**Background**

Die shops and heavy assembly plants move dies, coils on cradles and large assemblies between presses, stands and machines. The gangways are too tight for a truck to turn in. They need a battery-driven guided vehicle with mecanum wheels and a lifting deck, steered by radio or along programmed routes. It drives under a load on its stand, lifts it and carries it away.

**Goals**

- Carry and lift 5,000 kg, centred and spread over the deck by a pallet or cradle.
- Load face at least 2.2 x 1.45 m, no higher than 720 mm when lowered.
- Lift by at least 250 mm within 20 s.
- Travel straight at 0.6 m/s or more when loaded, and also sideways and on the spot.
- Work an eight-hour shift with pauses on one charge, on a 48 V supply.
- Stop for people in its way, in any direction of travel.

**Constraints**

- No more than 2.8 m long and 1.9 m wide over everything.
- Indoor concrete floors with slopes to 2 % and unevenness of 20 mm under one wheel; all four wheels must keep their grip.
- Dust, grinding grit and splashes.
- The service bay's hoist lifts 2.5 t and must be able to pick up the empty vehicle.
- The gap between deck and body must leave room for an arm or a foot to ISO 13854, 120 mm.
- Emergency stops within reach at both ends.
- The load must not drop if the power or a supply line fails. The deck must come down without power, and must be held mechanically for work under it.
- 40 vehicles a year; a middle-priced industrial machine.
- The maker is a special-vehicle builder with the usual cutting, forming, joining, machining, finishing and wiring shops, and has suppliers for castings, forgings, mouldings, extrusions, gears, heat treatment, drives, fluid power and controls.

**Design reasoning**

## What 5 t does to a wheel

I expect the vehicle to weigh 1,700 kg, so 6,700 kg stand on the floor: 6,700 x 9.81 / 4 = 16.4 kN a wheel. A mecanum wheel puts this on one roller at a time, and the contact wanders up to 70 mm to each side of the wheel's middle.

With 3 % rolling resistance, an assumption, driving takes 2.0 kN, and a 2 % slope adds 1.3 kN. An emergency stop and a twisted floor are the other main cases.

## Wheel size against deck height

The heights add up from the floor: wheel 406, clearance and rim 27, gap for an arm 125, deck edge 82. That gives 640 mm. A 500 wheel would ease the treads but give 734, above the 720 allowed. I keep 406, with eight rollers 84 across.

## Main choices

| Question | Chosen | Alternative | Why it loses |
|---|---|---|---|
| Four wheels on the floor | One rigid axle, one rocking axle | Four sprung wheels | 20 mm under one wheel is 5 mm at each spring. The empty wheel's 4.2 kN then allows 0.83 kN/mm, and the deck sinks 15 mm as it takes 5 t |
| Lift | One scissor stage between the axles | Four screw jacks | The drives fill the corners. The jacks need synchronising, and a stop at 1.9 m/s² bends each column with 5,000 x 1.9 / 4 x 0.25 = 0.6 kN m |
| Wheel body | Two like castings, back to back | Welded plates and lugs | 64 angled lugs a vehicle, 2,560 a year, to jig and weld |

The rocker swings 1 degree each way to steel stops, which takes up 24 mm across the 1,384 track. The outer edge of its wheel still clears the fender by 8 mm.

## Getting torque to the floor

Each wheel has a 1.5 kW servo motor and an 80:1 planetary gearbox. The rated 360 N m gives 4 x 360 / 0.203 = 7.1 kN, against 3.3 kN on the slope. At 0.67 m/s the motor turns at 2,500 rpm, below its rated 3,000.

The motor's peak would give 720 N m, but the gearbox is rated at 650. The drives' current limit is set to 90 % of that peak, which gives 648.

The spring brakes hold 8 x 80 = 640 N m a wheel, or 12.6 kN in all. Once closed, they stop the loaded vehicle from full speed in about 0.12 m on the level; their delay adds to this.

The wheel shaft runs in two taper roller bearings. At its 70 mm seat, 16.4 kN acting 122 mm away gives 2.0 kN m. The angled rollers turn braking into a side force of up to 3.2 kN at the floor, which adds 3.2 x 0.203 = 0.65 kN m. Together that is 79 MPa, before the notch at the shoulder's 1.5 mm fillet, for which fatigue is still to be calculated. The gearbox rides on the shaft, and four rubber bushes take its torque, so the shaft is located only once.

With the contact 99 mm from a roller's middle, the nearer needle bearing sees 17 kN, against a static rating of 45 kN.

## Lifting from a flat scissor

The arms are 750 from end pin to centre pin and rise from 14.8 to 26.2 degrees. Two cylinders push between the frames on offset lugs, because a flat scissor is hardest to start. There the deck moves 2.46 times as fast as the rods:

- Load, deck and half the scissor weigh about 54.6 kN, so the cylinders push 134 kN.
- Two 100 mm bores need 85 bar for that; the pack's relief valve opens at 125.
- The lift of 279 mm takes 123 mm of rod and 1.93 l of oil, or 15 s at 7.5 l/min.
- A 40 mm pin in a 40 mm long bush sees 67 kN / 1,600 mm² = 42 MPa.

Torque tubes tie the arms, so both cylinders act as one axis. Hose-burst valves and a check valve hold the load. A hand valve outside the side beam lowers it without power.

For service, a steel chock swings in ahead of each lower track roller. With 5 t on the deck each takes 54.6 x cot 24.5° / 2 = 60 kN of plain thrust. Its 30 x 20 mm nose sees up to 200 MPa, because the thrust lies 5 mm off its middle, and the round roller will dent it a little.

## Deck and open chassis

Two girders of 100 x 80 x 6 lie over the scissor. With the deck raised, 618 mm overhang the rollers. At 10 N/mm a girder this gives 1.9 kN m and 39 MPa, without help from the plate. The outriggers to the deck's rim are much lighter, so no load may stand on the rim by a single foot.

The well must stay open for the scissor, so two side beams, four cross members and a top rim form the chassis. The rim's inside corners have a radius of 50, because twist gathers there.

The toe skirts at the rear wheels end 30 mm above the floor. A wheel in a 20 mm dip lowers its skirt by about 22, so steel that reached down to 12 would strike the floor. A rubber lip, glued round the outside, closes the gap down to 12 and gives way.

## Materials and processes for 40 a year

| Pieces | Material | Process and what it asks |
|---|---|---|
| Side beams, cross members, top frames | Structural steel S355 | Laser-cut and welded; openings are cut with the outline |
| End plates, top rails, fenders | Mild steel S235 | Laser-cut and folded; inside radius equals thickness |
| Scissor arms, lugs, tubes | S355 | Laser or saw, welded; bosses bored in line afterwards |
| Deck plates, girders, ribs | S355 | Laser or saw, welded; two plates meet on the middle rib |
| Wheel halves | Ductile iron | Sand cast: 1.5° of draft at the rim, and ribs that feed the lugs |
| Hub housings | Cast iron | Sand cast with a core, turned |
| Wheel shafts | 42CrMo4 | Turned, seats ground in one setting |
| Roller cores; treads | C45; polyurethane rubber | Turned with grooves; cured on the core |
| Roller shafts, pivot pins | Hardened shaft steel | Cut from ground bar |
| Cabinets, doors | Steel DC01 | Laser-cut, folded, powder-coated |
| Bumpers, skirt lips | EPDM rubber | Extruded and cut |

Motors, gearboxes, bearings, cylinders, power pack, batteries, bellows and switchgear are bought.

## Power, leads and stopping

One side cabinet holds two 48 V, 100 Ah batteries, the other the drives and safety controls. The cabinets' cables pass through membrane grommets in the side beams. Those from one cabinet to the other cross the well on three small bridges, and a duct shields the front wheels' cables where the deck's pivot comes down. The hoses stay inside the well.

Laser sensors watch both ends. The bumper's touch edge stands only 10 mm ahead of the fittings, too little to stop in from full speed. Even creep speed isn't proven: switching takes 4 mm, and at 0.1 m/s braking takes 3, which leaves some 30 ms for signals and brakes. Their delay must set the creep speed, or the bumper must become deeper. Each end has two stop buttons. They cut the power contactors, and the springs set the brakes.

## Building and servicing it

1. Weld, bore and paint the chassis, rocker, scissor frames and deck.
2. Pin the rocker in from below. Fit the hubs from outside, then the gearboxes and motors from above.
3. Lower the complete scissor into the well. Fit the chocks and wheels.
4. Slide the deck onto its rollers, pin it and clamp the bellows.
5. Fit the cabinets, electrics, cables, doors and guards.

With a wheel off the vehicle, its rollers come out one by one, by two screws each. A battery slides out over the cabinet's sill onto a trolley.

## Check against the brief

| Target | Verdict |
|---|---|
| 5,000 kg carried and lifted | Drive and lift forces met: 7.1 kN against 3.3, 85 bar against 125; structure to be tested |
| Load face 2.2 x 1.45 m | Met: 2.438 x 1.640 |
| Lowered to 720 mm | Met: 640 |
| 250 mm of lift in 20 s | Met: 279 in 15 s, by pump flow |
| 0.6 m/s, slope 2 % | Met: 0.67 m/s, by calculation |
| Sideways and on the spot | Provided by the wheels, at 0.3 m/s at most; the rollers' drag is to be measured against the drives' 7.1 kN |
| Radio or programmed routes | Radio: met. Routes: missed, as there is no navigation sensor. Question to the buyer: is radio enough, or shall we add that sensor and a route computer, at extra cost? |
| Eight-hour shift, 48 V | To be tested. 9.6 kWh at about 1.65 kW (1.3 kW at the wheels, plus losses) lasts 5.8 h of driving, so the pauses must make up the other 2.2 h, which the buyer has to confirm |
| Stop for people in any direction | Missed at the sides: no sensor there. Both long sides must get laser sensors that stop the vehicle; their places and fields have to be worked out, and they may add to its width. Sideways and turning moves need an operator's enabling switch. Stops ahead to be tested |
| 2.8 x 1.9 m overall | Met: 2.504 over bumpers, 1.676 over guard screws. The side sensors may stand out at most 112 mm beyond these screws |
| 20 mm unevenness | Met by the rocker: 24, of which the last 11 press on rubber buffers. The toe skirts' steel stays 8 clear of the floor, and their rubber lips bend |
| Dust and splashes | Sealed wheel bearings and cabinets; to be tested |
| 2.5 t hoist | Met by the estimate of 1.7 t, to be weighed; four 1.5 t rings. Their pins stand only 8 mm outside the deck's ends, so the slings need a spreader beam and edge protection |
| 120 mm gap | 125 over the rim by the drawing; to be measured on each vehicle, with the deck loaded. A deck edge 87 deep would leave 120, with nothing to spare |
| Stops at both ends | Open: two at each end, but only 368 mm above the floor, so one must stoop; ISO 13850 recommends at least 600. Find the buttons a higher place, or ask the buyer whether these count as within reach |
| Load held, lowered by hand, propped | Provided; to be tested |
| Middle price | Not costed; suppliers' prices and shop hours are needed |

Weak spots that stay open:

- The treads see an estimated 9 to 13 MPa, above the usual 5 to 7. They are wearing parts, and the vehicle should not be parked loaded. They need a polyurethane that its supplier rates for 13 MPa, or larger rollers.
- Until the rocker meets its stops, the rigid axle takes all the roll moment. I estimate 270 MPa at the rim's corners in a sideways emergency stop with the load raised. Strain gauges on the first vehicle must confirm it; if they read more, the 5 mm top frames must become thicker.
- A keeper screw's hole in the outer scissor arm sees an estimated 230 MPa. Its fatigue life must be worked out before release.

The model that follows still has bare sides. No vehicle may be released until they have their sensors; the route equipment waits for the buyer's answer.

design.py (build123d, millimetres) builds the pieces and their assembly, and ends with product, the parts list, where each made piece names the folder of its shop programs. Part 1 of 5:

FILE: design.py
"""5 t lifting AGV: a welded chassis on four driven mecanum wheels, with a deck on a hydraulic scissor.

x runs along the deck, y across it, z up from the floor. The rocker axle is at -x, the control cabinet at -y.
"""
import functools
import math

from build123d import *


# ---- Chassis
BODY_X, BODY_Y = 1207, 831  # outer faces of the end plates and the fenders
CORNER_Y, CORNER_OPEN = 778, 34  # where the 45 degree corner begins, and how far it runs before the wheel opening
END_T, END_LOW = 4, 47
GUSSET_Z, GUSSET_L, GUSSET_RELIEF, FOOT_Z, FOOT_X = 374, 42, 6, 92, 1129  # the wheel opening's corner above, and its foot for the guard bar below
FRAME_LOW, FRAME_TOP = 50, 428
FRAME_X = BODY_X - END_T
BEAM_Y, BEAM_T = 560, 8  # the side beams' outer faces
WELL_Y = BEAM_Y - BEAM_T
CROSS_T, FLOOR_T = 10, 3
TOP_T, TOP_IN_X, TOP_OUT_Y, TOP_LIP = 5, 1105, 665, 34  # the rim that carries the bellows
TOP_CORNER_R = 50  # the rim's inside corners hold the open chassis against twisting
FENDER_T, FENDER_X, FENDER_LIP, FENDER_SLOPE = 3, 803, 77, 48
SLIT_Y, SLIT_W, SLIT_DEEP = 546, 4, 34  # relief in the end plate's upper edge
EDGE_BREAK = 0.4  # ground off the free cut edges of plates that are too large to tumble
HUB_WINDOW = 250
BORING_WINDOW = 50  # lets the boring bar through both side beams onto the base lugs' axis
NOSE_HOLE_X, NOSE_HOLE_Z, NOSE_HOLE = 1132, 364, 32  # cables to the stop buttons
CABLE_SLOTS = [(0, 92, 90), (-495, 356, 150), (495, 356, 150)]  # x, z and length, through beam and cabinet
CABLE_SLOT_H, MEMBRANE_T = 48, 1.5
WAY_Z, WAY_W, WAY_H = CABLE_SLOTS[1][1], 60, 44  # the notch that leads cables through a cross member
HOOK_X, HOOK_Z, HOOK_REACH, HOOK_H, HOOK_T = 575, 334, 25, 42, 2  # keeps the cables out of the deck's way
HOOK_L, DUCT_L, HOOK_FOOT = 20, 225, 20

# ---- Axles
AXLE_X, WHEEL_Y, WHEEL_D = 955, 692, 406
AXLE_Z = WHEEL_D / 2
DRIVE_PLATE_W, DRIVE_PLATE_H, DRIVE_PLATE_T, DRIVE_PLATE_Y = 260, 240, 24, 540  # faced on both sides
CHEEK_H, CHEEK_T, TRAY_T = 200, 10, 4  # the rocker's box
ROCKER_SWING, ROCKER_GAP, ROCKER_WASHER = 1, 5.5, 5  # it takes up 24 of unevenness across the track
ROCKER_BAY = DRIVE_PLATE_W / 2 + ROCKER_GAP
WELL_FRONT = -AXLE_X + ROCKER_BAY + CROSS_T
WELL_REAR = AXLE_X - DRIVE_PLATE_W / 2 - CROSS_T
BUFFER_D, BUFFER_H, BUFFER_GAP, STOP_T = 40, 30, 5, 10
STOP_BLOCK_YS, STOP_BLOCK_TOP, STOP_BLOCK_T = (400, 470), 370, 20  # the steel stops behind the buffers

# ---- Mecanum wheel, about its own axis z, with z = 0 in its middle
ROLLERS, ROLLER_ANGLE = 8, 45
ROLLER_D, ROLLER_L, ROLLER_ARC = 84, 212, 367  # the next roller takes over at 99 from the middle
TREAD_RELIEF_L, TREAD_RELIEF = 4, 1.5  # the ends fall away, so that their free edges stay off the floor
ROLLER_AXIS = (WHEEL_D - ROLLER_D) / 2
CORE_D, CORE_END_D, CORE_LAND, CORE_BORE, CORE_PROUD = 50, 40, 60, 28, 0.6  # the tread is 17 thick, and 8 where two rollers share the load
CORE_GROOVES, CORE_GROOVE_W, CORE_GROOVE_DEEP = [15, 40, 62], 5, 1.5  # they key the tread against the drive force
ROLLER_SHAFT_D, ROLLER_SOCKET, ROLLER_TAP, ROLLER_EDGE = 25, 13, 33, 0.5
ROLLER_SCREW_D, ROLLER_SCREW_L, LUG_BORE = 16, 25, 16.03  # the screw's shoulder fits lug and shaft
ROLLER_HEAD_D, ROLLER_HEAD_H = 24, 6
NEEDLE_D, NEEDLE_L, NEEDLE_BORE = 32, 30, 31.98  # sealed drawn cup HK2530-2RS in a bore N6
THRUST_D, THRUST_T = 42, 2
ROLLER_SHIM_D, ROLLER_SHIM_BORE, ROLLER_SHIM_T = 24, 17, 0.3  # DIN 988, picked from 0.1 to 0.5: the span of two lugs holds 0.2 each way
LUG_IN, LUG_OUT = 109, 123  # a lug's machined faces, along the roller from its middle
CORE_L, NEEDLE_SEAT, ROLLER_SHAFT_L = ROLLER_L + 2 * CORE_PROUD, NEEDLE_L + 0.5, 2 * LUG_IN - ROLLER_SHIM_T - 0.06
LUG_PAD, LUG_SPOT, LUG_SPOT_D = 1.5, 2, 32
WHEEL_HALF, WEB_T, WHEEL_BORE = 108, 12, 70
BOWL_R, BOWL_SLOPE, BOWL_WALL = 95, 27, 13
FEED_RIB_H, FEED_RIB_R, FEED_RIB_ANGLE = 7, 30, 34  # behind the bowl, between the rollers: the melt's way from the hub to each lug, as thick as the cast lug
RIDGE_W, TOOTH_SLOPE, TOOTH_UNDER = 17, 28, 98
TOOTH_ROOT, TOOTH_END = 60, 215
RIM_CORNERS, RIM_R, RIM_DRAFT = [(165, 44), (182, 72), (171, 98)], 16, 1.5  # the lobes stay 7 inside the treads
HUB_BOLTS, HUB_CIRCLE = 8, 138
DOWEL_D, DOWEL_HOLE, DOWEL_ANGLE = 10, 9.97, 112.5
RING_D, RING_T = 172, 6
CAP_D, CAP_T, CAP_CIRCLE, CAP_TURN, CAP_SINK = 100, 3, 88, 77, 6.8
WHEEL_TURNS = [2, 43, 35, 2]

# ---- Hub and drive; depths run inward from the wheel's middle
FLANGE_D, FLANGE_T = 166, 20
SEAL_D, SEAL_OD, SEAL_W, SEAL_AT, SEAL_RAMP = 110, 130, 12, 36, 5  # the outer cone passes through its lip
SHOULDER_D, SHOULDER_AT = 80, 49
BEARING_D, BEARING_OD, BEARING_T, BEARING_B, BEARING_C = 60, 110, 23.75, 22, 19  # taper roller bearing 30212, inside
OUTER_BEARING_D, OUTER_BEARING_T = 70, 25  # taper roller bearing 32014 X, next to the wheel; it passes freely over the inner seat
BEARING_OUTER, BEARING_INNER = 52, 152
OUTER_SEAT, CONE_SEAT, CUP_SEAT = OUTER_BEARING_D + 0.02, BEARING_D + 0.02, BEARING_OD - 0.04  # m6, m6 and P7
WAIST_D, WAIST_END, WAIST_RAMP = 66, 126, 4  # the relief between the two seats
NUT_D, NUT_T, NUT_HOLES, NUT_PITCH, THREAD_END = 90, 13, 75, 2, 168
STUB_D, SHAFT_END = 50, 262
KEY_W, KEY_H, KEY_L, KEY_DEEP, KEY_AT = 14, 9, 80, 5.5, 216  # parallel key DIN 6885 A
HOUSING_D, HOUSING_NOSE, HOUSING_BORE = 140, 35, 98
HOUSING_FLANGE_D, HOUSING_FLANGE_T, HOUSING_CIRCLE, HOUSING_SCREWS = 212, 18, 184, 8
PILOT_D, PILOT_L = 130, 15
SPIGOT_D, SHAFT_STUB_D, HOUSING_PILOT_D, SPIGOT_TIP = WHEEL_BORE - 0.1, STUB_D - 0.04, PILOT_D - 0.04, WEB_T + RING_T - 1
PLATE_AT = WHEEL_Y - DRIVE_PLATE_Y
INNER_SEAL_AT = PLATE_AT + PILOT_L  # lip seal DIN 3760, flush with the housing's inner end; it runs on the lock nut's rim
# The gearbox rides on the wheel shaft and has no pilot. Four rubber bushes take its torque to the drive plate, 1 kN each and 1.8 kN at peak.
GEAR_FLANGE, GEAR_FLANGE_T, GEAR_CIRCLE, GEAR_D, GEAR_L, GEAR_NOSE, GEAR_RATIO = 175, 20, 185, 142, 170, 110, 80
TORQUE_BUSH_D, TORQUE_SLEEVE_D, TORQUE_SLEEVE_BORE, GEAR_GAP = 25, 16, 10.5, 2
GEAR_AT = PLATE_AT + DRIVE_PLATE_T + GEAR_GAP
MOTOR_AT = GEAR_AT + GEAR_L
MOTOR_FLANGE, MOTOR_FLANGE_T, MOTOR_CIRCLE, MOTOR_PILOT, MOTOR_SHAFT = 130, 12, 145, 110, 22
MOTOR_L, BRAKE_L, ENCODER_L, ROTOR_D = 150, 50, 40, 68
MOTOR_PLUG_AT, ENCODER_PLUG_AT, PLUG_TOP = 120, 220, 92

# ---- Deck
DECK_L, DECK_W, DECK_EDGE, EDGE_T = 2438, 1640, 82, 5
DECK_TOP, STROKE = 664, 279
CRUSH_GAP = 125  # steel horns keep the lowered deck's rim so far over chassis and fenders: room for an arm or a foot to ISO 13854, and 5 to spare
DECK_LOW = FRAME_TOP + TOP_T + CRUSH_GAP + DECK_EDGE
DECK_T = 8
GIRDER_W, GIRDER_H, GIRDER_WALL, GIRDER_L = 100, 80, 6, 2220
RIB_W, RIB_WALL, RIBS = 40, 3, 7
RIB_PITCH = (GIRDER_L - RIB_W) / (RIBS - 1)
OUTRIGGER_T, OUTRIGGER_H, OUTRIGGER_ROOT, END_RIB_Y = 10, 38, 75, 160
CHANNEL_W, CHANNEL_WALL, CHANNEL_PLAY, CHANNEL_L, CHANNEL_X, CHANNEL_Y = 70, 10, 2, 170, 565, 516  # 8 clear of the arm and 9 of the stub axle

# ---- Bellows
BELLOWS_X, BELLOWS_Y, PLEAT, CLOTH = 1192, 662, 45, 1
STACK_FOLDS, STACK_TOP = 9, 490  # the lower folds lie stacked
OPEN_FOLDS = [(528, 28), (565, 0), (589, 38)]  # height and depth of the open ones
HANGER_T, HANGER_W = 5, 50
BELLOWS_LOW = FRAME_TOP + TOP_T
BELLOWS_HIGH = DECK_TOP - DECK_T - OUTRIGGER_H - HANGER_T
STRIP_W, STRIP_T, SIDE_STRIP_L, END_STRIP_L = 20, 3, 2200, 1200
SIDE_STRIP_HOLES, END_STRIP_HOLES = [-1050, -630, -210, 210, 630, 1050], [-520, 0, 520]
LOW_STRIP_X, LOW_STRIP_Y = BELLOWS_X - PLEAT - 22, BELLOWS_Y - PLEAT - 22
HIGH_STRIP_X, HIGH_STRIP_Y = BELLOWS_X + 11, BELLOWS_Y + 11

# ---- Scissor
ARM, ARM_T, ARM_MID, ARM_END = 750, 25, 75, 50  # end pin to centre pin; thickness; half depths
INNER_TIP, OUTER_TIP = 48, 58
PIN_D, PIN_GROUND, BUSH_D = 40, 39.95, 44  # wrapped bush 40 x 44 x 40, sold oversize for a bore H7, on a pin f7
BOSS_D, BOSS_L, WELD_GAP = 65, 40, 0.3
SPACER_D, SPACER_T, PIVOT_WASHER = 60, 3, 2.5
INNER_Y = 438  # outer face of the inner arms; the lower stub axles end 12 from the side beams, and each weldment holds 3
OUTER_Y = INNER_Y + SPACER_T + BOSS_L
LUG_T, LUG_R = 20, 45
LUG_SPAN = BOSS_L + SPACER_T + LUG_T  # middle to middle of a pair
PIN_GRIP = LUG_SPAN + LUG_T
KEEPER_END, KEEPER_W, KEEPER_T, KEEPER_AT, KEEPER_PITCH = 13, 30, 8, 28, 64  # axle holder like DIN 15058
PIN_HEAD, PIN_TAIL = 14, 2
PIN_SLOT, PIN_SLOT_DEEP = KEEPER_T + 0.6, (PIN_D + KEEPER_W) / 2 - KEEPER_AT + 0.2
SHIM_D, SHIM_T = 50, 1  # in the forks of base and deck, picked to leave the scissor 0.5 of float each way
CENTRE_PIN_D, CENTRE_GROUND, CENTRE_BUSH_D = 60, 59.95, 65  # the centre pivots carry the cylinders' force: two bushes 60 x 65 x 60 each
CENTRE_BOSS_D, CENTRE_BOSS_L, CENTRE_WASHER_D, CENTRE_TUBE_D, CENTRE_TUBE_WALL = 90, 120, 85, 80, 6
CENTRE_KEEPER_AT, CENTRE_KEEPER_PITCH = KEEPER_AT + (CENTRE_PIN_D - PIN_D) / 2, 90
CENTRE_KEEPER_TURN = 90  # the keeper lies under its pin, so that both screws are in the side of the arm that the load compresses
TRACK_ROLLER_D, TRACK_T, TRACK_W, TRACK_L = 89, 20, 62, 250
CHANNEL_H = TRACK_ROLLER_D + CHANNEL_PLAY + 2 * CHANNEL_WALL
CLIP_GROOVE, CLIP_SLOT, CLIP_T, CLIP_EDGE = 37.5, 1.85, 1.75, 4  # circlip DIN 471, 40
STUB_GRIP = SPACER_T + BOSS_L + 0.2
STUB_L = STUB_GRIP + CLIP_SLOT + CLIP_EDGE
STUB_BODY_D, STUB_COLLAR, STUB_ROOT = 60, 10, 1.2  # the body stands out of both faces of its arm, for a fillet weld of 6 on each
ROCKER_PIN_L = 2 * (ROCKER_BAY + BOSS_L + CLIP_SLOT + CLIP_EDGE) + 0.3
TORQUE_TUBE_D, TORQUE_TUBE_WALL, TIE_D, TIE_WALL, TIE_AT = 100, 12, 60, 5, 640
CRANK, CRANK_AT, CRANK_ANGLE, CRANK_EAR = 105, 230, 45, 60
PIVOT_X, BASE_LUG_H = -745, 215
PIVOT_Z = FRAME_LOW + TRACK_T + TRACK_ROLLER_D / 2
DECK_DROP = DECK_T + GIRDER_H + CHANNEL_WALL + TRACK_ROLLER_D / 2
GIRDER_Y = OUTER_Y - BOSS_L / 2
END_RIBS = [-GIRDER_Y, -END_RIB_Y, END_RIB_Y, GIRDER_Y]
DECK_LUG_ROOT = 52
CYLINDER_Y, CYLINDER_BORE, CYLINDER_ROD, CYLINDER_TUBE = 340, 100, 56, 115
CYLINDER_CLOSED, CYLINDER_STROKE, CYLINDER_NECK, CYLINDER_EYE, CYLINDER_CAP = 465, 130, 70, 80, 35
CYLINDER_PORT = CYLINDER_NECK + CYLINDER_CAP  # at the bore's floor, so that it opens behind the piston over the whole lift
ROD_NECK = 85  # flat so far from its pin, the rod clears its lugs at full lift
GUIDE_X, GUIDE_Z, GUIDE_L, GUIDE_H, GUIDE_T = 655, 160, 150, 70, 30  # the bar that holds a roller down: its middle and its underside
GUIDE_PITCH, GUIDE_SCREW_Z, GUIDE_SINK_D, GUIDE_SINK = 45, 215, 15, 12.5
GUIDE_SCREWS = [GUIDE_X + k * GUIDE_PITCH for k in (-1, 0, 1)]
# A service prop is a chock that lies level between a track roller and a welded block: 60 kN of plain thrust with 5 t on the deck. Its shaft only swings it.
PROP_X, PROP_Z, PROP_L, PROP_R, PROP_T = 790, 188, 100, 20, 20
PROP_SWING, PROP_UNDER, PROP_NOSE, PROP_HEEL = 60, 10, 20, 35  # how far it is lifted; its depth under the roller's axis, and its height over it at each end
PROP_BLOCK_L, PROP_BLOCK_W, PROP_BLOCK_H, PROP_BLOCK_Y = 50, 45, 70, 519  # in line with the drive plate behind the cross member
PROP_SHAFT_D, PROP_BORE, PROP_FLAT, PROP_SEAT, PROP_TAP, PROP_PLAY, PROP_WASHER = 19.8, 20, 7, 16, 16, 0.5, 4
PROP_Y = WELL_Y - GUIDE_T - 3
LEVER_L, LEVER_T, LEVER_SET, LEVER_Y = 100, 10, 190, BEAM_Y + 3 + PROP_PLAY  # outside the side beam, between cabinet and wheel
PROP_BOSS_D, PROP_BOSS_L = 35, LEVER_Y - PROP_Y - 2 * PROP_PLAY
INDEX_PLUNGER_D = 12  # body's thread
INDEX_PLUNGER_PITCH = 1.5  # thread pitch, fine
INDEX_PLUNGER_PIN = 6  # pin diameter, hardened, -0.02 to -0.05
INDEX_PLUNGER_TRAVEL = 6  # the pin stands out by, and draws back by
INDEX_PLUNGER_THREAD = 20  # thread length under the hexagon
INDEX_PLUNGER_AF = 14  # hexagon across flats
INDEX_PLUNGER_HEX = 7  # hexagon height
INDEX_PLUNGER_KNOB = 25  # knob diameter
INDEX_PLUNGER_KNOBH = 24  # knob height
PLUNGER_HOLE, PLUNGER_SET_HOLE = INDEX_PLUNGER_PIN + 1.5, INDEX_PLUNGER_PIN + 6  # the set prop is free to seat on its block
VALVE_X, VALVE_Z, VALVE_HOLES, VALVE_PORTS = -700, 220, 100, 32  # the hand lowering valve, outside the side beam
PACK_X, PACK_Z, PACK_PAD_T, PACK_HOLES = -330, 150, 10, (150, 70)
WIRE_X, WIRE_HOLES = RIB_PITCH, 90
LIMIT_X, LIMIT_Y, LIMIT_T, LIMIT_D, LIMIT_LEAD, LIMIT_ADJUST = -370, 390, 6, 18, 2, 8
BRIDGE_YS, BRIDGE_L, BRIDGE_H, BRIDGE_T, BRIDGE_FOOT = [-470, 0, 470], 90, 27, 3, 20  # the cables that cross the well are tied to these
ANCHOR_H, ANCHOR_T = 24, 4


def scissor_angle(deck_top):
    return math.degrees(math.asin((deck_top - DECK_DROP - PIVOT_Z) / (2 * ARM)))


def polar(radius, angle):
    return radius * math.cos(math.radians(angle)), radius * math.sin(math.radians(angle))


def cylinder_span(angle):
    """From a cylinder's foot pin to its rod pin, in x and z, with the arms at that angle."""
    foot, tube, crank = polar(ARM - CRANK, -angle), polar(CRANK_AT, angle), polar(CRANK, angle + CRANK_ANGLE)
    return tube[0] + crank[0] - foot[0], tube[1] + crank[1] - foot[1]


def arm_edge(deck_top, side):
    """The height of the inner arm's upper or lower edge where it passes the limit switches."""
    slope = math.radians(scissor_angle(deck_top)) + side * math.asin((ARM_MID - ARM_END) / ARM)
    return PIVOT_Z + (LIMIT_X - PIVOT_X) * math.tan(slope) + side * ARM_END / math.cos(slope)


LIMIT_ZS = [round(arm_edge(DECK_LOW, -1)) - LIMIT_LEAD, round(arm_edge(DECK_LOW + STROKE, 1)) + LIMIT_LEAD]
OPENING = scissor_angle(DECK_TOP)
CYLINDER_L = math.hypot(*cylinder_span(OPENING))

# ---- Cabinets
CABINET_L, CABINET_LOW, CABINET_TOP, CABINET_Y = 1300, 42, 396, 800
CABINET_H = CABINET_TOP - CABINET_LOW
DOOR_D, DOOR_GAP, DOOR_SEAM = 17, 3, 3
CABINET_D = CABINET_Y - DOOR_D - DOOR_GAP - BEAM_Y
CABINET_T, CABINET_RETURN, DOOR_T = 2, 20, 1.5
OPENING_L, OPENING_H = 1210, CABINET_H - 2 * CABINET_RETURN  # returns, jambs and post make one flat frame round it for the seals
POST_W, POST_D, POST_SCREW_X, POST_SCREW_IN = 54, 14, -7, 34
POST_LUG, POST_LUG_T, POST_LUG_IN = 40, 5, 6
DOOR_SEAL_W, DOOR_SEAL_H, DOOR_SEAL_XS, DOOR_SEAL_IN = 14, 23, (12, 620), 4
VENT_X, VENT_Y, VENT_SIZE = -220, 683, (50, 32, 4)
SHELL_SCREWS = [(s * x, z) for s in (-1, 1) for x, z in ((590, 80), (590, 356), (200, 356))]  # they hold the cabinet itself
CABINET_SCREWS = [(x, z) for x in (-585, -55, 55, 585) for z in (140, 300)]  # they hold what is in it
DOOR_W, DOOR_Z = (CABINET_L - DOOR_SEAM) / 2, (CABINET_LOW + CABINET_TOP) / 2
HINGE_ZS, HINGE_NOTCH = [104, 336], 70
HINGE_IN, HINGE_T, HINGE_REACH = 7, 8, 21  # the hinges lie outside the seals
HINGE_PIN, HINGE_PIN_HOLE, HINGE_EYE = 5, 4.97, 5.4  # the eye's play takes up what the welding jig leaves
LOCK_X, LOCK_Z, LOCK_L, LOCK_W, LOCK_BARREL, LOCK_STUD = 42, 211, 112, 28, -30, 40
CAM_L, CAM_T, CAM_RAMP = 32, 3, 5
PANEL_L, PANEL_LOW, PANEL_TOP, PANEL_T = 1200, 66, 325, 8  # mounting plate
PANEL_Y = BEAM_Y + CABINET_T + PANEL_T
DRIVE_XS, DRIVE_Z, DRIVE_HOLES = [-516, -446, 516, 446], 205, 184
CONTACTOR_XS, POWER_Z, CONTACTOR_HOLES = [125, 245], 125, 76
FUSE_X, FUSE_HOLES, BUS_X, BUS_HOLES = -170, 130, 365, 110
BOARD_X, BOARD_Z, BOARD_L, BOARD_W, BOARD_T, STANDOFF_L = -290, 240, 160, 100, 1.6, 10
BOARD_HOLES = [(x, y) for x in (-75, 0, 75) for y in (-45, 45)]
BOARD_PLUGS = {"supply": (55, 40), "bus": (-50, 40), "outputs": (38, -40), "inputs": (-38, -40)}
RAIL_X, RAIL_Z, RAIL_L, RAIL_HOLES = 110, 240, 520, 500  # top-hat rail EN 60715, 35 x 7.5
BATTERY_X, BATTERY_SIZE = 320, (490, 230, 190)
SKID, SKID_WALL, SKID_PITCH = 20, 2, 360  # square tube on which a battery slides out over the sill
BATTERY_LOW = CABINET_LOW + CABINET_T + SKID

# ---- Guards and fittings
GUARD_D, GUARD_WALL, GUARD_Y, GUARD_Z, GUARD_X = 28, 3, 822, 60, 708
TAB_X, TAB_END, TAB_Z, TAB_H, TAB_LEG, TAB_SCREW_X, TAB_PITCH = 1156, 1121, 68, 54, 28, 1140, 24
GUARD_FOOT_W, GUARD_FOOT_T, GUARD_FOOT_ZS = 44, 8, [92, 116]
SKIRT_T, SKIRT_LOW, SKIRT_END = 3, 30, 1105  # a wheel in a dip of 20 lowers the steel by 22
LIP_T, LIP_LOW, LIP_TOP = 3, 12, 42  # the skirt's rubber lip; it leaves room for the seam under the guard bar
BUMPER_L, BUMPER_H, BUMPER_D, BUMPER_Z, BUMPER_WALL = 1550, 54, 45, 67, 7  # deep enough to trip before a fitting strikes
FITTING_OUT = 35  # ring swivels and button guards stay behind the bumper
EDGE_LEAD_Y = -175  # the touch strip's lead
BUMPER_BAR, BUMPER_BAR_L, BUMPER_HOLES = (24, 5), 1500, [-700, -350, 0, 350, 700]
RING_Y, RING_Z, RING_PIN_AT = 473, 402, 20
RING_BLOCK_T, RING_BLOCK_W, RING_BLOCK_H = 20, 120, 70
BUTTON_Y, LAMP_Y, BUTTON_Z, BUTTON_HOLE = 600, 681, 368, 22.3  # holes to IEC 60947-5-1
SENSOR_Z, SENSOR_HOLE = 187, 66
SENSOR_PAD_T, SENSOR_PITCH = 10, 96
RATING_W, RATING_H, RATING_T, RATING_Z, RATING_RIVETS = 122, 100, 1, 362, (110, 88)
DISPLAY_Z, DISPLAY_CUT, DISPLAY_HOLES = 330, (130, 70), (146, 60)
SOCKET_Y, SOCKET_Z, SOCKET_HOLE, SOCKET_HOLES = -380, 200, 50, 56  # charge socket
SWITCH_YS, SWITCH_Z = {"key": 260, "horn": 330, "aerial": 400}, 300
BOX_Y, BOX_Z, BOX_HOLES = -110, 350, 130  # junction boxes

CLEARANCE = {3: 3.4, 4: 4.5, 5: 5.5, 6: 6.6, 8: 9, 10: 11, 12: 13.5, 16: 17.5}
LOW = (Align.CENTER, Align.CENTER, Align.MIN)
HIGH = (Align.CENTER, Align.CENTER, Align.MAX)
SIDES = (-1, 1)


# ---- Sketches that several pieces use

def folded(points, thickness, radius, plane=Plane.XY):
    """The section of a folded sheet: the points run along one face, and the metal lies to their left."""
    spots = [Vector(*p) for p in points]
    ways = [(b - a).normalized() for a, b in zip(spots, spots[1:])]
    lefts = [Vector(-w.Y, w.X) for w in ways]
    mitres = [lefts[0], *((a + b) / (1 + a.dot(b)) for a, b in zip(lefts, lefts[1:])), lefts[-1]]
    backs = [p + m * thickness for p, m in zip(spots, mitres)]
    with BuildSketch(plane) as section:
        Polygon(*spots, *backs[::-1], align=None)
        for face, back, a, b in zip(spots[1:], backs[1:], ways, ways[1:]):
            outer, inner = (face, back) if a.cross(b).Z > 0 else (back, face)
            fillet(section.vertices().sort_by_distance(inner)[0], radius)
            fillet(section.vertices().sort_by_distance(outer)[0], radius + thickness)
    return section.sketch


def lever(*eyes):
    """The outline that is tangent to a row of circles (x, radius) along x."""
    with BuildSketch() as outline:
        for (x0, r0), (x1, r1) in zip(eyes, eyes[1:]):
            c, s = polar(1, math.degrees(math.acos((r0 - r1) / (x1 - x0))))
            Polygon((x0 + r0 * c, -r0 * s), (x1 + r1 * c, -r1 * s), (x1 + r1 * c, r1 * s), (x0 + r0 * c, r0 * s), align=None)
        for x, r in eyes:
            with Locations((x, 0)):
                Circle(r)
    return outline.sketch


def turned(*points):
    """The half section (radius, z) of a round piece."""
    with BuildSketch(Plane.XZ) as section:
        Polygon(*points, align=None)
    return section.sketch


def circle_points(diameter, count, start=0):
    return [polar(diameter / 2, start + 360 * k / count) for k in range(count)]


def grid_points(length, width):
    return [(a * length / 2, b * width / 2) for a in SIDES for b in SIDES]


def keeper_points(at=KEEPER_AT, pitch=KEEPER_PITCH):
    """The two screws of the keeper of a pin at the origin."""
    return [(-at, s * pitch / 2) for s in SIDES]


def centre_keeper_points():
    return keeper_points(CENTRE_KEEPER_AT, CENTRE_KEEPER_PITCH)


def drilled(diameter, points):
    """Round holes in the sketch that is being drawn."""
    with Locations(*points):
        Circle(diameter / 2, mode=Mode.SUBTRACT)


def between(x0, x1, y0, y1, mode=Mode.ADD):
    """A rectangle, by its edges, in the sketch that is being drawn."""
    with Locations(((x0 + x1) / 2, (y0 + y1) / 2)):
        Rectangle(abs(x1 - x0), abs(y1 - y0), mode=mode)


def cable_slots():
    for x, z, length in CABLE_SLOTS:
        with Locations((x, z)):
            SlotOverall(length, CABLE_SLOT_H, mode=Mode.SUBTRACT)


def strip_points(x, y):
    """The screws of a frame of four bellows strips."""
    return [(u, s * y) for s in SIDES for u in SIDE_STRIP_HOLES] + [(s * x, v) for s in SIDES for v in END_STRIP_HOLES]


# ---- Edge breaks

def sheet_sides(sheet):
    """The faces of both sides of a sheet, followed round its bends."""
    faces = sheet.faces().sort_by(SortBy.AREA)
    sides = faces[-2:]
    for side in sides:
        for edge in side.outer_wire().edges():
            sides.extend([f for f in faces if f not in sides and edge in f.edges() and f.normal_at(edge @ 0.5).get_angle(side.normal_at(edge @ 0.5)) < 1])
    return sides


def outline_edges(sheet):
    """The cut edges round a flat or folded sheet, on both its sides."""
    edges = [edge for side in sheet_sides(sheet) for edge in side.outer_wire().edges()]
    return ShapeList(edge for edge in edges if edges.count(edge) == 1)


def break_edges(edges, size):
    """Chamfers cut edges of the piece that is being built; a size of 0 leaves it as it comes from laser and brake."""
    if size:
        chamfer(edges, size)


# ---- Chassis

def valve_points(pitch):
    return [(VALVE_X, VALVE_Z + s * pitch / 2) for s in SIDES]


def side_beam_taps():
    return {8: SHELL_SCREWS + CABINET_SCREWS + valve_points(VALVE_HOLES) + [(s * GUARD_X, z) for s in SIDES for z in GUARD_FOOT_ZS] + [(x, GUIDE_SCREW_Z) for x in GUIDE_SCREWS]}


def make_side_beam(edge=EDGE_BREAK):
    with BuildPart() as beam:
        with BuildSketch():
            between(-FRAME_X, FRAME_X, FRAME_LOW, FRAME_TOP)
            drilled(HUB_WINDOW, [(s * AXLE_X, AXLE_Z) for s in SIDES])
            drilled(NOSE_HOLE, [(s * NOSE_HOLE_X, NOSE_HOLE_Z) for s in SIDES])
            drilled(BORING_WINDOW, [(PIVOT_X, PIVOT_Z)])
            cable_slots()
            drilled(20, valve_points(VALVE_PORTS))
            with Locations((PROP_X, PROP_Z)):
                drilled(PROP_BOSS_D + WELD_GAP, [(0, 0)])
                drilled(PLUNGER_HOLE, [polar(LEVER_L, LEVER_SET - PROP_SWING)])
                drilled(PLUNGER_SET_HOLE, [polar(LEVER_L, LEVER_SET)])
            for size, points in side_beam_taps().items():
                drilled(size, points)
        extrude(amount=BEAM_T / 2, both=True)
        windows = beam.edges().filter_by(GeomType.CIRCLE).filter_by(lambda e: round(2 * e.radius) in (HUB_WINDOW, BORING_WINDOW))
        break_edges(beam.edges().filter_by(Axis.X).group_by(Axis.Y)[0] + windows, edge)
    return beam.part


def cross_member_taps():
    return {5: [(BOX_Y + s * BOX_HOLES / 2, BOX_Z) for s in SIDES]}


def make_cross_member(edge=EDGE_BREAK):
    """Its two horns take the lowered deck."""
    with BuildPart() as member:
        with BuildSketch():
            between(-WELL_Y, WELL_Y, FRAME_LOW, FRAME_TOP)
            for s in SIDES:
                between(s * (GIRDER_Y - GIRDER_W / 2), s * (GIRDER_Y + GIRDER_W / 2), FRAME_TOP, DECK_LOW - DECK_T - GIRDER_H)
                with Locations((s * 220, AXLE_Z)):
                    RectangleRounded(220, 170, 40, mode=Mode.SUBTRACT)  # hand hole
                with Locations((s * WELL_Y, WAY_Z)):
                    RectangleRounded(2 * WAY_W, WAY_H, 10, mode=Mode.SUBTRACT)
            drilled(BOSS_D + WELD_GAP, [(0, AXLE_Z)])
            drilled(5, cross_member_taps()[5])
        extrude(amount=CROSS_T / 2, both=True)
        break_edges([e for e in member.faces().filter_by(Plane.XY).edges() if abs(e.center().X) < WELL_Y - 1 and abs(e.center().Y - WAY_Z) > WAY_H], edge)
    return member.part


def cable_trough(length):
    """Its foot lies on a side beam, and it stands out toward +y."""
    with BuildPart() as trough:
        extrude(folded([(HOOK_T, -HOOK_FOOT), (HOOK_T, 0), (HOOK_REACH, 0), (HOOK_REACH, HOOK_H)], HOOK_T, HOOK_T, Plane.YZ), amount=length / 2, both=True)
    return trough.part


def make_cable_hook():
    return cable_trough(HOOK_L)


def make_cable_duct():
    """It shields the front cables where the deck's pivot comes down."""
    return cable_trough(DUCT_L)


def make_floor_plate(edge=EDGE_BREAK):
    with BuildPart() as floor:
        with BuildSketch():
            between(WELL_FRONT - CROSS_T, WELL_REAR + CROSS_T, -BEAM_Y, BEAM_Y)
            drilled(30, grid_points(1200, 500))  # drains
        extrude(amount=-FLOOR_T)
        break_edges(floor.edges().group_by(Axis.Z)[0], edge)
    return floor.part


def end_plate_holes(rear):
    """Cut holes and tapped holes of an end plate, by size: y and z."""
    cut = {SENSOR_HOLE: [(0, SENSOR_Z)], CLEARANCE[16]: [(s * RING_Y, RING_Z) for s in SIDES], CLEARANCE[5]: [(y, BUMPER_Z) for y in BUMPER_HOLES],
           BUTTON_HOLE: [(-BUTTON_Y, BUTTON_Z), (BUTTON_Y, BUTTON_Z), (-LAMP_Y, BUTTON_Z)]}
    gland = {8: [(EDGE_LEAD_Y, BUMPER_Z)]}
    if not rear:
        return cut | {3.3: [(y, RATING_Z + z) for y, z in grid_points(*RATING_RIVETS)]}, gland
    cut[BUTTON_HOLE] += [(y, SWITCH_Z) for y in SWITCH_YS.values()]
    taps = [(y, DISPLAY_Z + z) for y, z in grid_points(*DISPLAY_HOLES)] + [(SOCKET_Y + y, SOCKET_Z + z) for y, z in grid_points(SOCKET_HOLES, SOCKET_HOLES)]
    return cut | {SOCKET_HOLE: [(SOCKET_Y, SOCKET_Z)]}, gland | {4: taps}


def tab_screw_points():
    return [(BODY_X - TAB_SCREW_X, TAB_Z + s * TAB_PITCH / 2) for s in SIDES]


def end_plate(rear, edge):
    """The outer face lies on x = 0, and the corners fold toward +x."""
    corner = BODY_Y - CORNER_Y
    half = [(0, CORNER_Y), (corner, BODY_Y), (BODY_X - FOOT_X, BODY_Y)]
    opening, tip = CORNER_OPEN * math.sqrt(2), CORNER_OPEN + GUSSET_L
    gusset = [(0, CORNER_Y), (CORNER_OPEN, CORNER_Y + CORNER_OPEN), (tip, CORNER_Y + CORNER_OPEN)]
    cut, taps = end_plate_holes(rear)
    with BuildPart() as plate:
        extrude(folded(half[::-1] + [(x, -y) for x, y in half], END_T, END_T, Plane.XY.offset(END_LOW)), amount=FRAME_TOP - END_LOW, dir=(0, 0, 1))
        for s in SIDES:
            with BuildSketch(Plane((0, s * CORNER_Y, 0), x_dir=(1, s, 0), z_dir=(s, -1, 0))) as wheel_opening:
                between(opening, 150, FOOT_Z, FRAME_TOP)
                fillet(wheel_opening.vertices().sort_by_distance((opening, FOOT_Z, 0))[0], 12)
                between(opening - GUSSET_RELIEF, opening, GUSSET_Z - END_T, FRAME_TOP)
            extrude(amount=40, both=True, mode=Mode.SUBTRACT)
        extrude(folded(gusset[::-1] + [(x, -y) for x, y in gusset], END_T, END_T, Plane.XY.offset(GUSSET_Z)), amount=FRAME_TOP - GUSSET_Z, dir=(0, 0, 1))
        with BuildSketch(Plane.XZ):
            Polygon((CORNER_OPEN + END_T, GUSSET_Z), (tip, GUSSET_Z), (tip, FRAME_TOP - END_T), align=None)
        extrude(amount=BODY_Y, both=True, mode=Mode.SUBTRACT)
        with BuildSketch(Plane.YZ):
            for size, points in (cut | taps).items():
                with Locations(*points):
                    Circle(size / 2)
            for s in SIDES:
                between(s * (SLIT_Y - SLIT_W / 2), s * (SLIT_Y + SLIT_W / 2), FRAME_TOP - SLIT_DEEP, FRAME_TOP)
                between(s * SLIT_Y, s * TOP_OUT_Y, FRAME_TOP - 2, FRAME_TOP)
            if rear:
                with Locations((0, DISPLAY_Z)):
                    RectangleRounded(*DISPLAY_CUT, 3)
        extrude(amount=END_T, mode=Mode.SUBTRACT)
        with BuildSketch(Plane.XZ):
            with Locations(*tab_screw_points()):
                Circle(CLEARANCE[5] / 2)
        extrude(amount=BODY_Y, both=True, mode=Mode.SUBTRACT)
        window = plate.edges().filter_by(GeomType.CIRCLE).filter_by(lambda e: round(2 * e.radius) == SENSOR_HOLE)
        break_edges(outline_edges(plate.part) + window, edge)
    return plate.part


def make_front_plate(edge=EDGE_BREAK):
    return end_plate(rear=False, edge=edge)


def make_rear_plate(edge=EDGE_BREAK):
    return end_plate(rear=True, edge=edge)


def top_rail_taps():
    return [(x, LOW_STRIP_Y) for x in SIDE_STRIP_HOLES if abs(x) < FENDER_X]


def make_top_rail(edge=EDGE_BREAK):
    with BuildPart() as rail:
        section = folded([(TOP_OUT_Y, TOP_T - TOP_LIP), (TOP_OUT_Y, TOP_T), (WELL_Y, TOP_T)], TOP_T, TOP_T, Plane.YZ)
        extrude(section, amount=FENDER_X, both=True)
        with Locations(*top_rail_taps()):
            Hole(5 / 2)
        break_edges(rail.edges().filter_by(Axis.X).group_by(Axis.Z)[0], edge)
    return rail.part


def top_frame_taps():
    return [(x, y) for x, y in strip_points(LOW_STRIP_X, LOW_STRIP_Y) if x < -FENDER_X]


def make_top_frame(edge=EDGE_BREAK):
    with BuildPart() as frame:
        with BuildSketch() as plan:
            between(-FRAME_X - 2, -FENDER_X, -TOP_OUT_Y, TOP_OUT_Y)
            between(-TOP_IN_X, -FENDER_X, -WELL_Y, WELL_Y, Mode.SUBTRACT)
            fillet(plan.vertices().group_by(Axis.X)[1], TOP_CORNER_R)
            drilled(5, top_frame_taps())
        extrude(amount=TOP_T)
        break_edges(frame.faces().sort_by(Axis.Z)[-1].outer_wire().edges(), edge)
    return frame.part


def fender(hand, edge):
    lip = polar(FENDER_LIP, -FENDER_SLOPE)
    with BuildPart() as sheet:
        section = folded([(lip[0] - FENDER_X, lip[1] + FENDER_T), (-FENDER_X, FENDER_T), (-BODY_X, FENDER_T)], FENDER_T, FENDER_T, Plane.XZ.offset(TOP_OUT_Y))
        extrude(section, amount=BODY_Y - TOP_OUT_Y, dir=(0, -1, 0))
        with BuildSketch():
            Polygon((-BODY_X, -CORNER_Y), (-BODY_X, -BODY_Y), (BODY_Y - CORNER_Y - BODY_X, -BODY_Y), align=None)
        extrude(amount=FENDER_T, mode=Mode.SUBTRACT)
        break_edges(outline_edges(sheet.part), edge)
        if hand < 0:
            mirror(about=Plane.XZ, mode=Mode.REPLACE)
    return sheet.part


def make_left_fender(edge=EDGE_BREAK):
    return fender(1, edge)


def make_right_fender(edge=EDGE_BREAK):
    return fender(-1, edge)


def make_ring_block():
    """Behind the end plate, against the side beam; its origin is the lifting ring's thread."""
    with BuildPart() as block:
        with BuildSketch():
            between(WELL_Y - RING_Y - RING_BLOCK_W, WELL_Y - RING_Y, FRAME_TOP - RING_Z - RING_BLOCK_H, FRAME_TOP - RING_Z)
            drilled(16, [(0, 0)])
        extrude(amount=RING_BLOCK_T / 2, both=True)
    return block.part


def make_sensor_pad():
    with BuildPart() as pad:
        with BuildSketch():
            RectangleRounded(SENSOR_PITCH + 24, SENSOR_HOLE + 24, 10)
            drilled(SENSOR_HOLE, [(0, 0)])
            drilled(6, circle_points(SENSOR_PITCH, 2))
        extrude(amount=SENSOR_PAD_T)
    return pad.part


def make_rating_plate():
    with BuildPart() as plate:
        with BuildSketch():
            RectangleRounded(RATING_W, RATING_H, 3)
            drilled(3.3, grid_points(*RATING_RIVETS))
        extrude(amount=RATING_T)
    return plate.part


def bumper_corners():
    """The bumper's section, x out of the end plate: corners and their radii. The screws pass through a slit in its back."""
    out, high, wall, slit = BUMPER_D, BUMPER_H / 2, BUMPER_WALL, CLEARANCE[6] / 2
    half = [(wall, slit, 0), (0, slit, 0), (0, high, 3), (out, high, high - 3)]
    room = [(out - wall, high - wall, high - wall - 3), (wall, high - wall, 3)]
    return half + [(x, -y, r) for x, y, r in half[::-1]] + [(x, -y, r) for x, y, r in room[::-1]] + room


def make_bumper():
    with BuildPart() as bumper:
        with BuildSketch() as section:
            Polygon(*[(x, y) for x, y, _ in bumper_corners()], align=None)
            for x, y, radius in bumper_corners():
                if radius:
                    fillet(section.vertices().sort_by_distance((x, y, 0))[0], radius)
        extrude(amount=BUMPER_L / 2, both=True)
    return bumper.part


def flat_bar(length, width, thickness, hole, places):
    with BuildPart() as bar:
        with BuildSketch():
            Rectangle(length, width)
            drilled(hole, [(x, 0) for x in places])
        extrude(amount=thickness)
    return bar.part


def make_bumper_bar():
    with BuildPart() as bar:
        add(flat_bar(BUMPER_BAR_L, *BUMPER_BAR, 5, BUMPER_HOLES))
        with Locations((-EDGE_LEAD_Y, 0)):
            Hole(8 / 2)
    return bar.part


def mitred_tube(length):
    """Along x; the end at x = 0 is cut at 45 degrees, long on the side of -y."""
    with BuildPart() as tube:
        with BuildSketch(Plane.YZ.offset(-GUARD_D)):
            Circle(GUARD_D / 2)
            Circle(GUARD_D / 2 - GUARD_WALL, mode=Mode.SUBTRACT)
        extrude(amount=length + GUARD_D)
        split(bisect_by=Plane((0, 0, 0), z_dir=(1, -1, 0)))
    return tube.part


def make_guard_bar():
    return mitred_tube(TAB_END - GUARD_X)


def make_guard_return():
    return mitred_tube(GUARD_Y - BEAM_Y - GUARD_FOOT_T)


def make_guard_tab():
    """x = 0 at the guard bar's end, y = 0 on the end plate's foot."""
    with BuildPart() as tab:
        section = folded([(TAB_END - TAB_X, -END_T), (0, -END_T), (0, TAB_LEG - END_T)], END_T, END_T)
        extrude(section, amount=TAB_H / 2, both=True)
        with BuildSketch(Plane.XZ):
            with Locations(*[(TAB_END - TAB_SCREW_X, s * TAB_PITCH / 2) for s in SIDES]):
                Circle(CLEARANCE[5] / 2)
        extrude(amount=END_T, mode=Mode.SUBTRACT)
    return tab.part


def make_guard_foot():
    with BuildPart() as foot:
        with BuildSketch() as flat:
            between(-GUARD_FOOT_W / 2, GUARD_FOOT_W / 2, GUARD_Z - 20, GUARD_FOOT_ZS[1] + 14)
            fillet(flat.vertices(), 5)
            drilled(CLEARANCE[8], [(0, z) for z in GUARD_FOOT_ZS])
            drilled(8, [(0, GUARD_Z)])  # vents the tube
        extrude(amount=GUARD_FOOT_T / 2, both=True)
    return foot.part


def make_toe_skirt(edge=EDGE_BREAK):
    """Hangs under the rear guard bar and its return; the origin is under their mitre."""
    with BuildPart() as skirt:
        corner = -SKIRT_T / 2
        section = folded([(corner, GUARD_Y - BEAM_Y - 40), (corner, corner), (SKIRT_END - GUARD_X, corner)], SKIRT_T, SKIRT_T)
        extrude(section, amount=(GUARD_Z - GUARD_D / 2 - SKIRT_LOW) / 2, both=True)
        break_edges(outline_edges(skirt.part), edge)
    return skirt.part


def make_skirt_lip():
    """Glued round the outside of a toe skirt, it gives way where the floor rises."""
    with BuildPart() as lip:
        corner = -SKIRT_T / 2 - LIP_T
        section = folded([(corner, GUARD_Y - BEAM_Y - 40), (corner, corner), (SKIRT_END - GUARD_X, corner)], LIP_T, 2 * SKIRT_T)
        extrude(section, amount=(LIP_TOP - LIP_LOW) / 2, both=True)
    return lip.part


# ---- Axles

def drive_plate_taps():
    return {12: circle_points(HOUSING_CIRCLE, HOUSING_SCREWS, 180 / HOUSING_SCREWS), 10: circle_points(GEAR_CIRCLE, 4, 45)}


def make_drive_plate(thickness=DRIVE_PLATE_T, edge=EDGE_BREAK):
    """The hub housing's spigot enters from one side; the gearbox's torque bushes are screwed to the other."""
    with BuildPart() as plate:
        with BuildSketch():
            Rectangle(DRIVE_PLATE_W, DRIVE_PLATE_H)
            drilled(PILOT_D, [(0, 0)])
            for size, points in drive_plate_taps().items():
                drilled(size, points)
        extrude(amount=thickness / 2, both=True)
        chamfer(plate.edges().filter_by(GeomType.CIRCLE).filter_by(lambda e: e.radius > 50), 1)
        break_edges(outline_edges(plate.part), edge)
    return plate.part


def make_rocker_cheek():
    with BuildPart() as cheek:
        with BuildSketch():
            Rectangle(2 * (DRIVE_PLATE_Y - DRIVE_PLATE_T), CHEEK_H)
            drilled(BOSS_D + WELD_GAP, [(0, 0)])
            with Locations((-220, 0), (220, 0)):
                SlotOverall(160, 70, mode=Mode.SUBTRACT)
        extrude(amount=CHEEK_T / 2, both=True)
    return cheek.part


def make_rocker_tray(edge=EDGE_BREAK):
    with BuildPart() as tray:
        with BuildSketch():
            Rectangle(DRIVE_PLATE_W - 2 * CHEEK_T, 2 * (DRIVE_PLATE_Y - DRIVE_PLATE_T))
            drilled(100, [(0, y) for y in (-220, 0, 220)])  # air for the motors
        extrude(amount=TRAY_T)
        break_edges(tray.edges().filter_by(GeomType.CIRCLE), edge)
    return tray.part


def make_rocker_stop():
    with BuildPart() as stop:
        with BuildSketch():
            between(-40, 40, -22, WELL_Y - DRIVE_PLATE_Y + DRIVE_PLATE_T / 2)
            drilled(8, [(0, 0)])
        extrude(amount=STOP_T)
    return stop.part


def make_stop_block():
    """Welded to a cross member. A cheek of the rocker lies flat under it while the wheel is still 8 clear of its fender."""
    swing = math.radians(ROCKER_SWING)
    sole = [(y, AXLE_Z + CHEEK_H / 2 / math.cos(swing) + y * math.tan(swing)) for y in STOP_BLOCK_YS]
    with BuildPart() as block:
        with BuildSketch():
            Polygon(*sole, *[(y, STOP_BLOCK_TOP) for y in STOP_BLOCK_YS[::-1]], align=None)
        extrude(amount=STOP_BLOCK_T / 2, both=True)
    return block.part


def sleeve(outside, bore, length, edge=1):
    with BuildPart() as ring:
        Cylinder(outside / 2, length, align=LOW)
        Hole(bore / 2)
        chamfer(ring.edges().filter_by(GeomType.CIRCLE), edge)
    return ring.part


def make_bush_boss():
    return sleeve(BOSS_D, BUSH_D, BOSS_L)


def make_pin_boss():
    return sleeve(BOSS_D, PIN_D, BOSS_L)


def make_centre_boss():
    return sleeve(CENTRE_BOSS_D, CENTRE_BUSH_D, CENTRE_BOSS_L)


def make_centre_eye():
    return sleeve(CENTRE_BOSS_D, CENTRE_PIN_D, BOSS_L)


def make_prop_boss():
    return sleeve(PROP_BOSS_D, PROP_BORE, PROP_BOSS_L)


def make_track_roller():
    return sleeve(TRACK_ROLLER_D, BUSH_D, BOSS_L)

def clip_groove(z):
    with Locations((0, 0, z)):
        Cylinder(PIN_D, CLIP_SLOT, align=LOW, mode=Mode.SUBTRACT)
        Cylinder(CLIP_GROOVE / 2, CLIP_SLOT, align=LOW)


def make_rocker_pin():
    with BuildPart() as pin:
        Cylinder(PIN_GROUND / 2, ROCKER_PIN_L, align=LOW)
        chamfer(pin.edges().filter_by(GeomType.CIRCLE), 1)
        clip_groove(CLIP_EDGE)
        clip_groove(ROCKER_PIN_L - CLIP_EDGE - CLIP_SLOT)
    return pin.part


# ---- Hub

def housing_holes():
    return circle_points(HOUSING_CIRCLE, HOUSING_SCREWS, 180 / HOUSING_SCREWS)


def make_hub_housing():
    """z = 0 is the wheel's middle."""
    nose, face, end = -HOUSING_NOSE, -PLATE_AT, -PLATE_AT - PILOT_L
    back, pilot, seat = face + HOUSING_FLANGE_T, HOUSING_PILOT_D / 2, CUP_SEAT / 2
    outer_cup, inner_cup = -BEARING_OUTER - OUTER_BEARING_T, BEARING_T - BEARING_INNER
    mouth, sill = SEAL_OD / 2, -SEAL_AT - SEAL_W
    with BuildPart() as housing:
        revolve(turned((mouth + 1, nose), (HOUSING_D / 2 - 2, nose), (HOUSING_D / 2, nose - 2), (HOUSING_D / 2, back), (HOUSING_FLANGE_D / 2 - 1, back),
                       (HOUSING_FLANGE_D / 2, back - 1), (HOUSING_FLANGE_D / 2, face), (pilot, face), (pilot, end + 1), (pilot - 1, end), (seat + 1, end), (seat, end + 1),
                       (seat, inner_cup), (HOUSING_BORE / 2, inner_cup), (HOUSING_BORE / 2, outer_cup), (seat, outer_cup),
                       (seat, sill - SEAL_RAMP), (seat + SEAL_RAMP, sill), (mouth, sill), (mouth, nose - 1)), Axis.Z)
        fillet(housing.edges().filter_by(GeomType.CIRCLE).filter_by(lambda e: e.radius == HOUSING_D / 2).sort_by(Axis.Z)[0], 6)
        with Locations(*housing_holes()):
            Hole(CLEARANCE[12] / 2)
    return housing.part


def make_wheel_shaft():
    """z = 0 is the wheel's middle. The thread M60 x 2 takes the lock nut."""
    spigot, seat, stub, back, tip = SPIGOT_D / 2, CONE_SEAT / 2, SHAFT_STUB_D / 2, -WEB_T - FLANGE_T, SPIGOT_TIP
    outer, waist, step = OUTER_SEAT / 2, WAIST_D / 2, -BEARING_OUTER - OUTER_BEARING_T
    with BuildPart() as shaft:
        revolve(turned((0, tip), (spigot - 1, tip), (spigot, tip - 1), (spigot, -WEB_T), (FLANGE_D / 2, -WEB_T), (FLANGE_D / 2, back + 1), (FLANGE_D / 2 - 1, back),
                       (SEAL_D / 2, back), (SEAL_D / 2, 2 - SHOULDER_AT), (SEAL_D / 2 - 1, -SHOULDER_AT), (SHOULDER_D / 2, -SHOULDER_AT), (SHOULDER_D / 2, -BEARING_OUTER),
                       (outer, -BEARING_OUTER), (outer, step), (waist, step - WAIST_RAMP), (waist, WAIST_RAMP - WAIST_END), (seat, -WAIST_END),
                       (seat, 1.5 - THREAD_END), (seat - 1.5, -THREAD_END), (stub, -THREAD_END), (stub, 1 - SHAFT_END), (stub - 1, -SHAFT_END), (0, -SHAFT_END)), Axis.Z)
        fillet(shaft.edges().filter_by(GeomType.CIRCLE).filter_by(lambda e: e.radius == outer).sort_by(Axis.Z)[-1], 1.5)
        with Locations(*circle_points(HUB_CIRCLE, HUB_BOLTS)):
            Hole(12 / 2)
        with BuildSketch(Plane.YZ.offset(STUB_D / 2 - KEY_DEEP)):
            with Locations((0, -KEY_AT)):
                SlotOverall(KEY_L, KEY_W, rotation=90)
        extrude(amount=KEY_DEEP, mode=Mode.SUBTRACT)
    return shaft.part


# ---- Mecanum wheel

def roller_place(number, hand=1):
    """The middle of a roller, with z along its axis toward the wheel's outer face."""
    return Rot(0, 0, 360 * number / ROLLERS) * Pos(ROLLER_AXIS, 0, 0) * Rot(-hand * ROLLER_ANGLE, 0, 0)


def crown(face, top, ridge, radius):
    """A ring of saw teeth: one flank of each lies square to a roller, at that distance from its middle."""
    foot = face * math.sqrt(2)
    heel = foot - top - ridge - top / math.tan(math.radians(TOOTH_SLOPE))
    with BuildPart() as teeth:
        with BuildSketch(Plane.YZ.offset(TOOTH_ROOT)) as section:
            Polygon((heel, 0), (foot, 0), (foot - top, top), *[(foot - top - ridge, top)][:bool(ridge)], align=None)
            fillet(section.vertices().group_by(Axis.Y)[-1], radius)
        tooth = extrude(amount=TOOTH_END - TOOTH_ROOT, mode=Mode.PRIVATE)
        with PolarLocations(0, ROLLERS):
            add(tooth)
    return teeth.part


def bowl_cone(wall, low, high):
    radius = lambda z: BOWL_R + wall + (z - WEB_T) * math.tan(math.radians(BOWL_SLOPE))
    with BuildPart() as cone:
        revolve(turned((0, low), (radius(low), low), (radius(high), high), (0, high)), Axis.Z)
        if not wall:
            fillet(cone.edges().filter_by(GeomType.CIRCLE).sort_by(Axis.Z)[0], 8)
    return cone.part


def feed_rib():
    """A round bar up the bowl's slope at +x; only its crest stands out of the wall."""
    rise, run = polar(1, BOWL_SLOPE)
    with BuildPart() as rib:
        with BuildSketch(Plane.XY.offset(WEB_T)):
            with Locations((BOWL_R + BOWL_WALL + FEED_RIB_H - FEED_RIB_R, 0)):
                Circle(FEED_RIB_R)
        extrude(amount=WHEEL_HALF, dir=(run, 0, rise), both=True)
    return rib.part


@functools.cache
def wheel_outline():
    """The lobed outline with its draft."""
    parting = Plane.XY.offset(WHEEL_HALF + 4)
    with BuildPart() as outline:
        with BuildSketch(parting) as rim:
            Polygon(*[Vector(p).rotate(Axis.Z, 360 * k / ROLLERS) for k in range(ROLLERS) for p in RIM_CORNERS], align=None)
            fillet(rim.vertices(), RIM_R)
        extrude(amount=-parting.origin.Z)
        draft(outline.faces().filter_by(Plane.XY, reverse=True), parting, -RIM_DRAFT)
    return outline.part


@functools.cache
def wheel_blank():
    """Hollowed for the rollers and not yet for the bowl."""
    rib = feed_rib()
    with BuildPart() as room:
        add(crown(LUG_IN + LUG_PAD, TOOTH_UNDER, 0, 4))
        add(bowl_cone(BOWL_WALL, -1, WHEEL_HALF), mode=Mode.SUBTRACT)
        with PolarLocations(0, ROLLERS, FEED_RIB_ANGLE):
            add(rib, mode=Mode.SUBTRACT)
        with Locations(*[roller_place(k) * Pos(0, 0, LUG_IN) for k in range(ROLLERS)]):
            Cone(THRUST_D / 2, THRUST_D / 2 + 4, 3, align=LOW, mode=Mode.SUBTRACT)  # pads for the thrust washers
    with BuildPart() as blank:
        add(wheel_outline())
        add(room.part, mode=Mode.SUBTRACT)
    return blank.part


@functools.cache
def wheel_casting():
    with BuildPart() as below:
        add(crown(LUG_OUT + LUG_SPOT, WHEEL_HALF, RIDGE_W, 5))
        Cylinder(BOWL_R, 2 * WEB_T, align=LOW)
    with BuildPart() as casting:
        add(wheel_blank())
        add(below.part, mode=Mode.INTERSECT)
        add(bowl_cone(0, WEB_T, WHEEL_HALF + 10), mode=Mode.SUBTRACT)
    return casting.part


def dowel_points():
    return [polar(HUB_CIRCLE / 2, s * DOWEL_ANGLE) for s in SIDES]
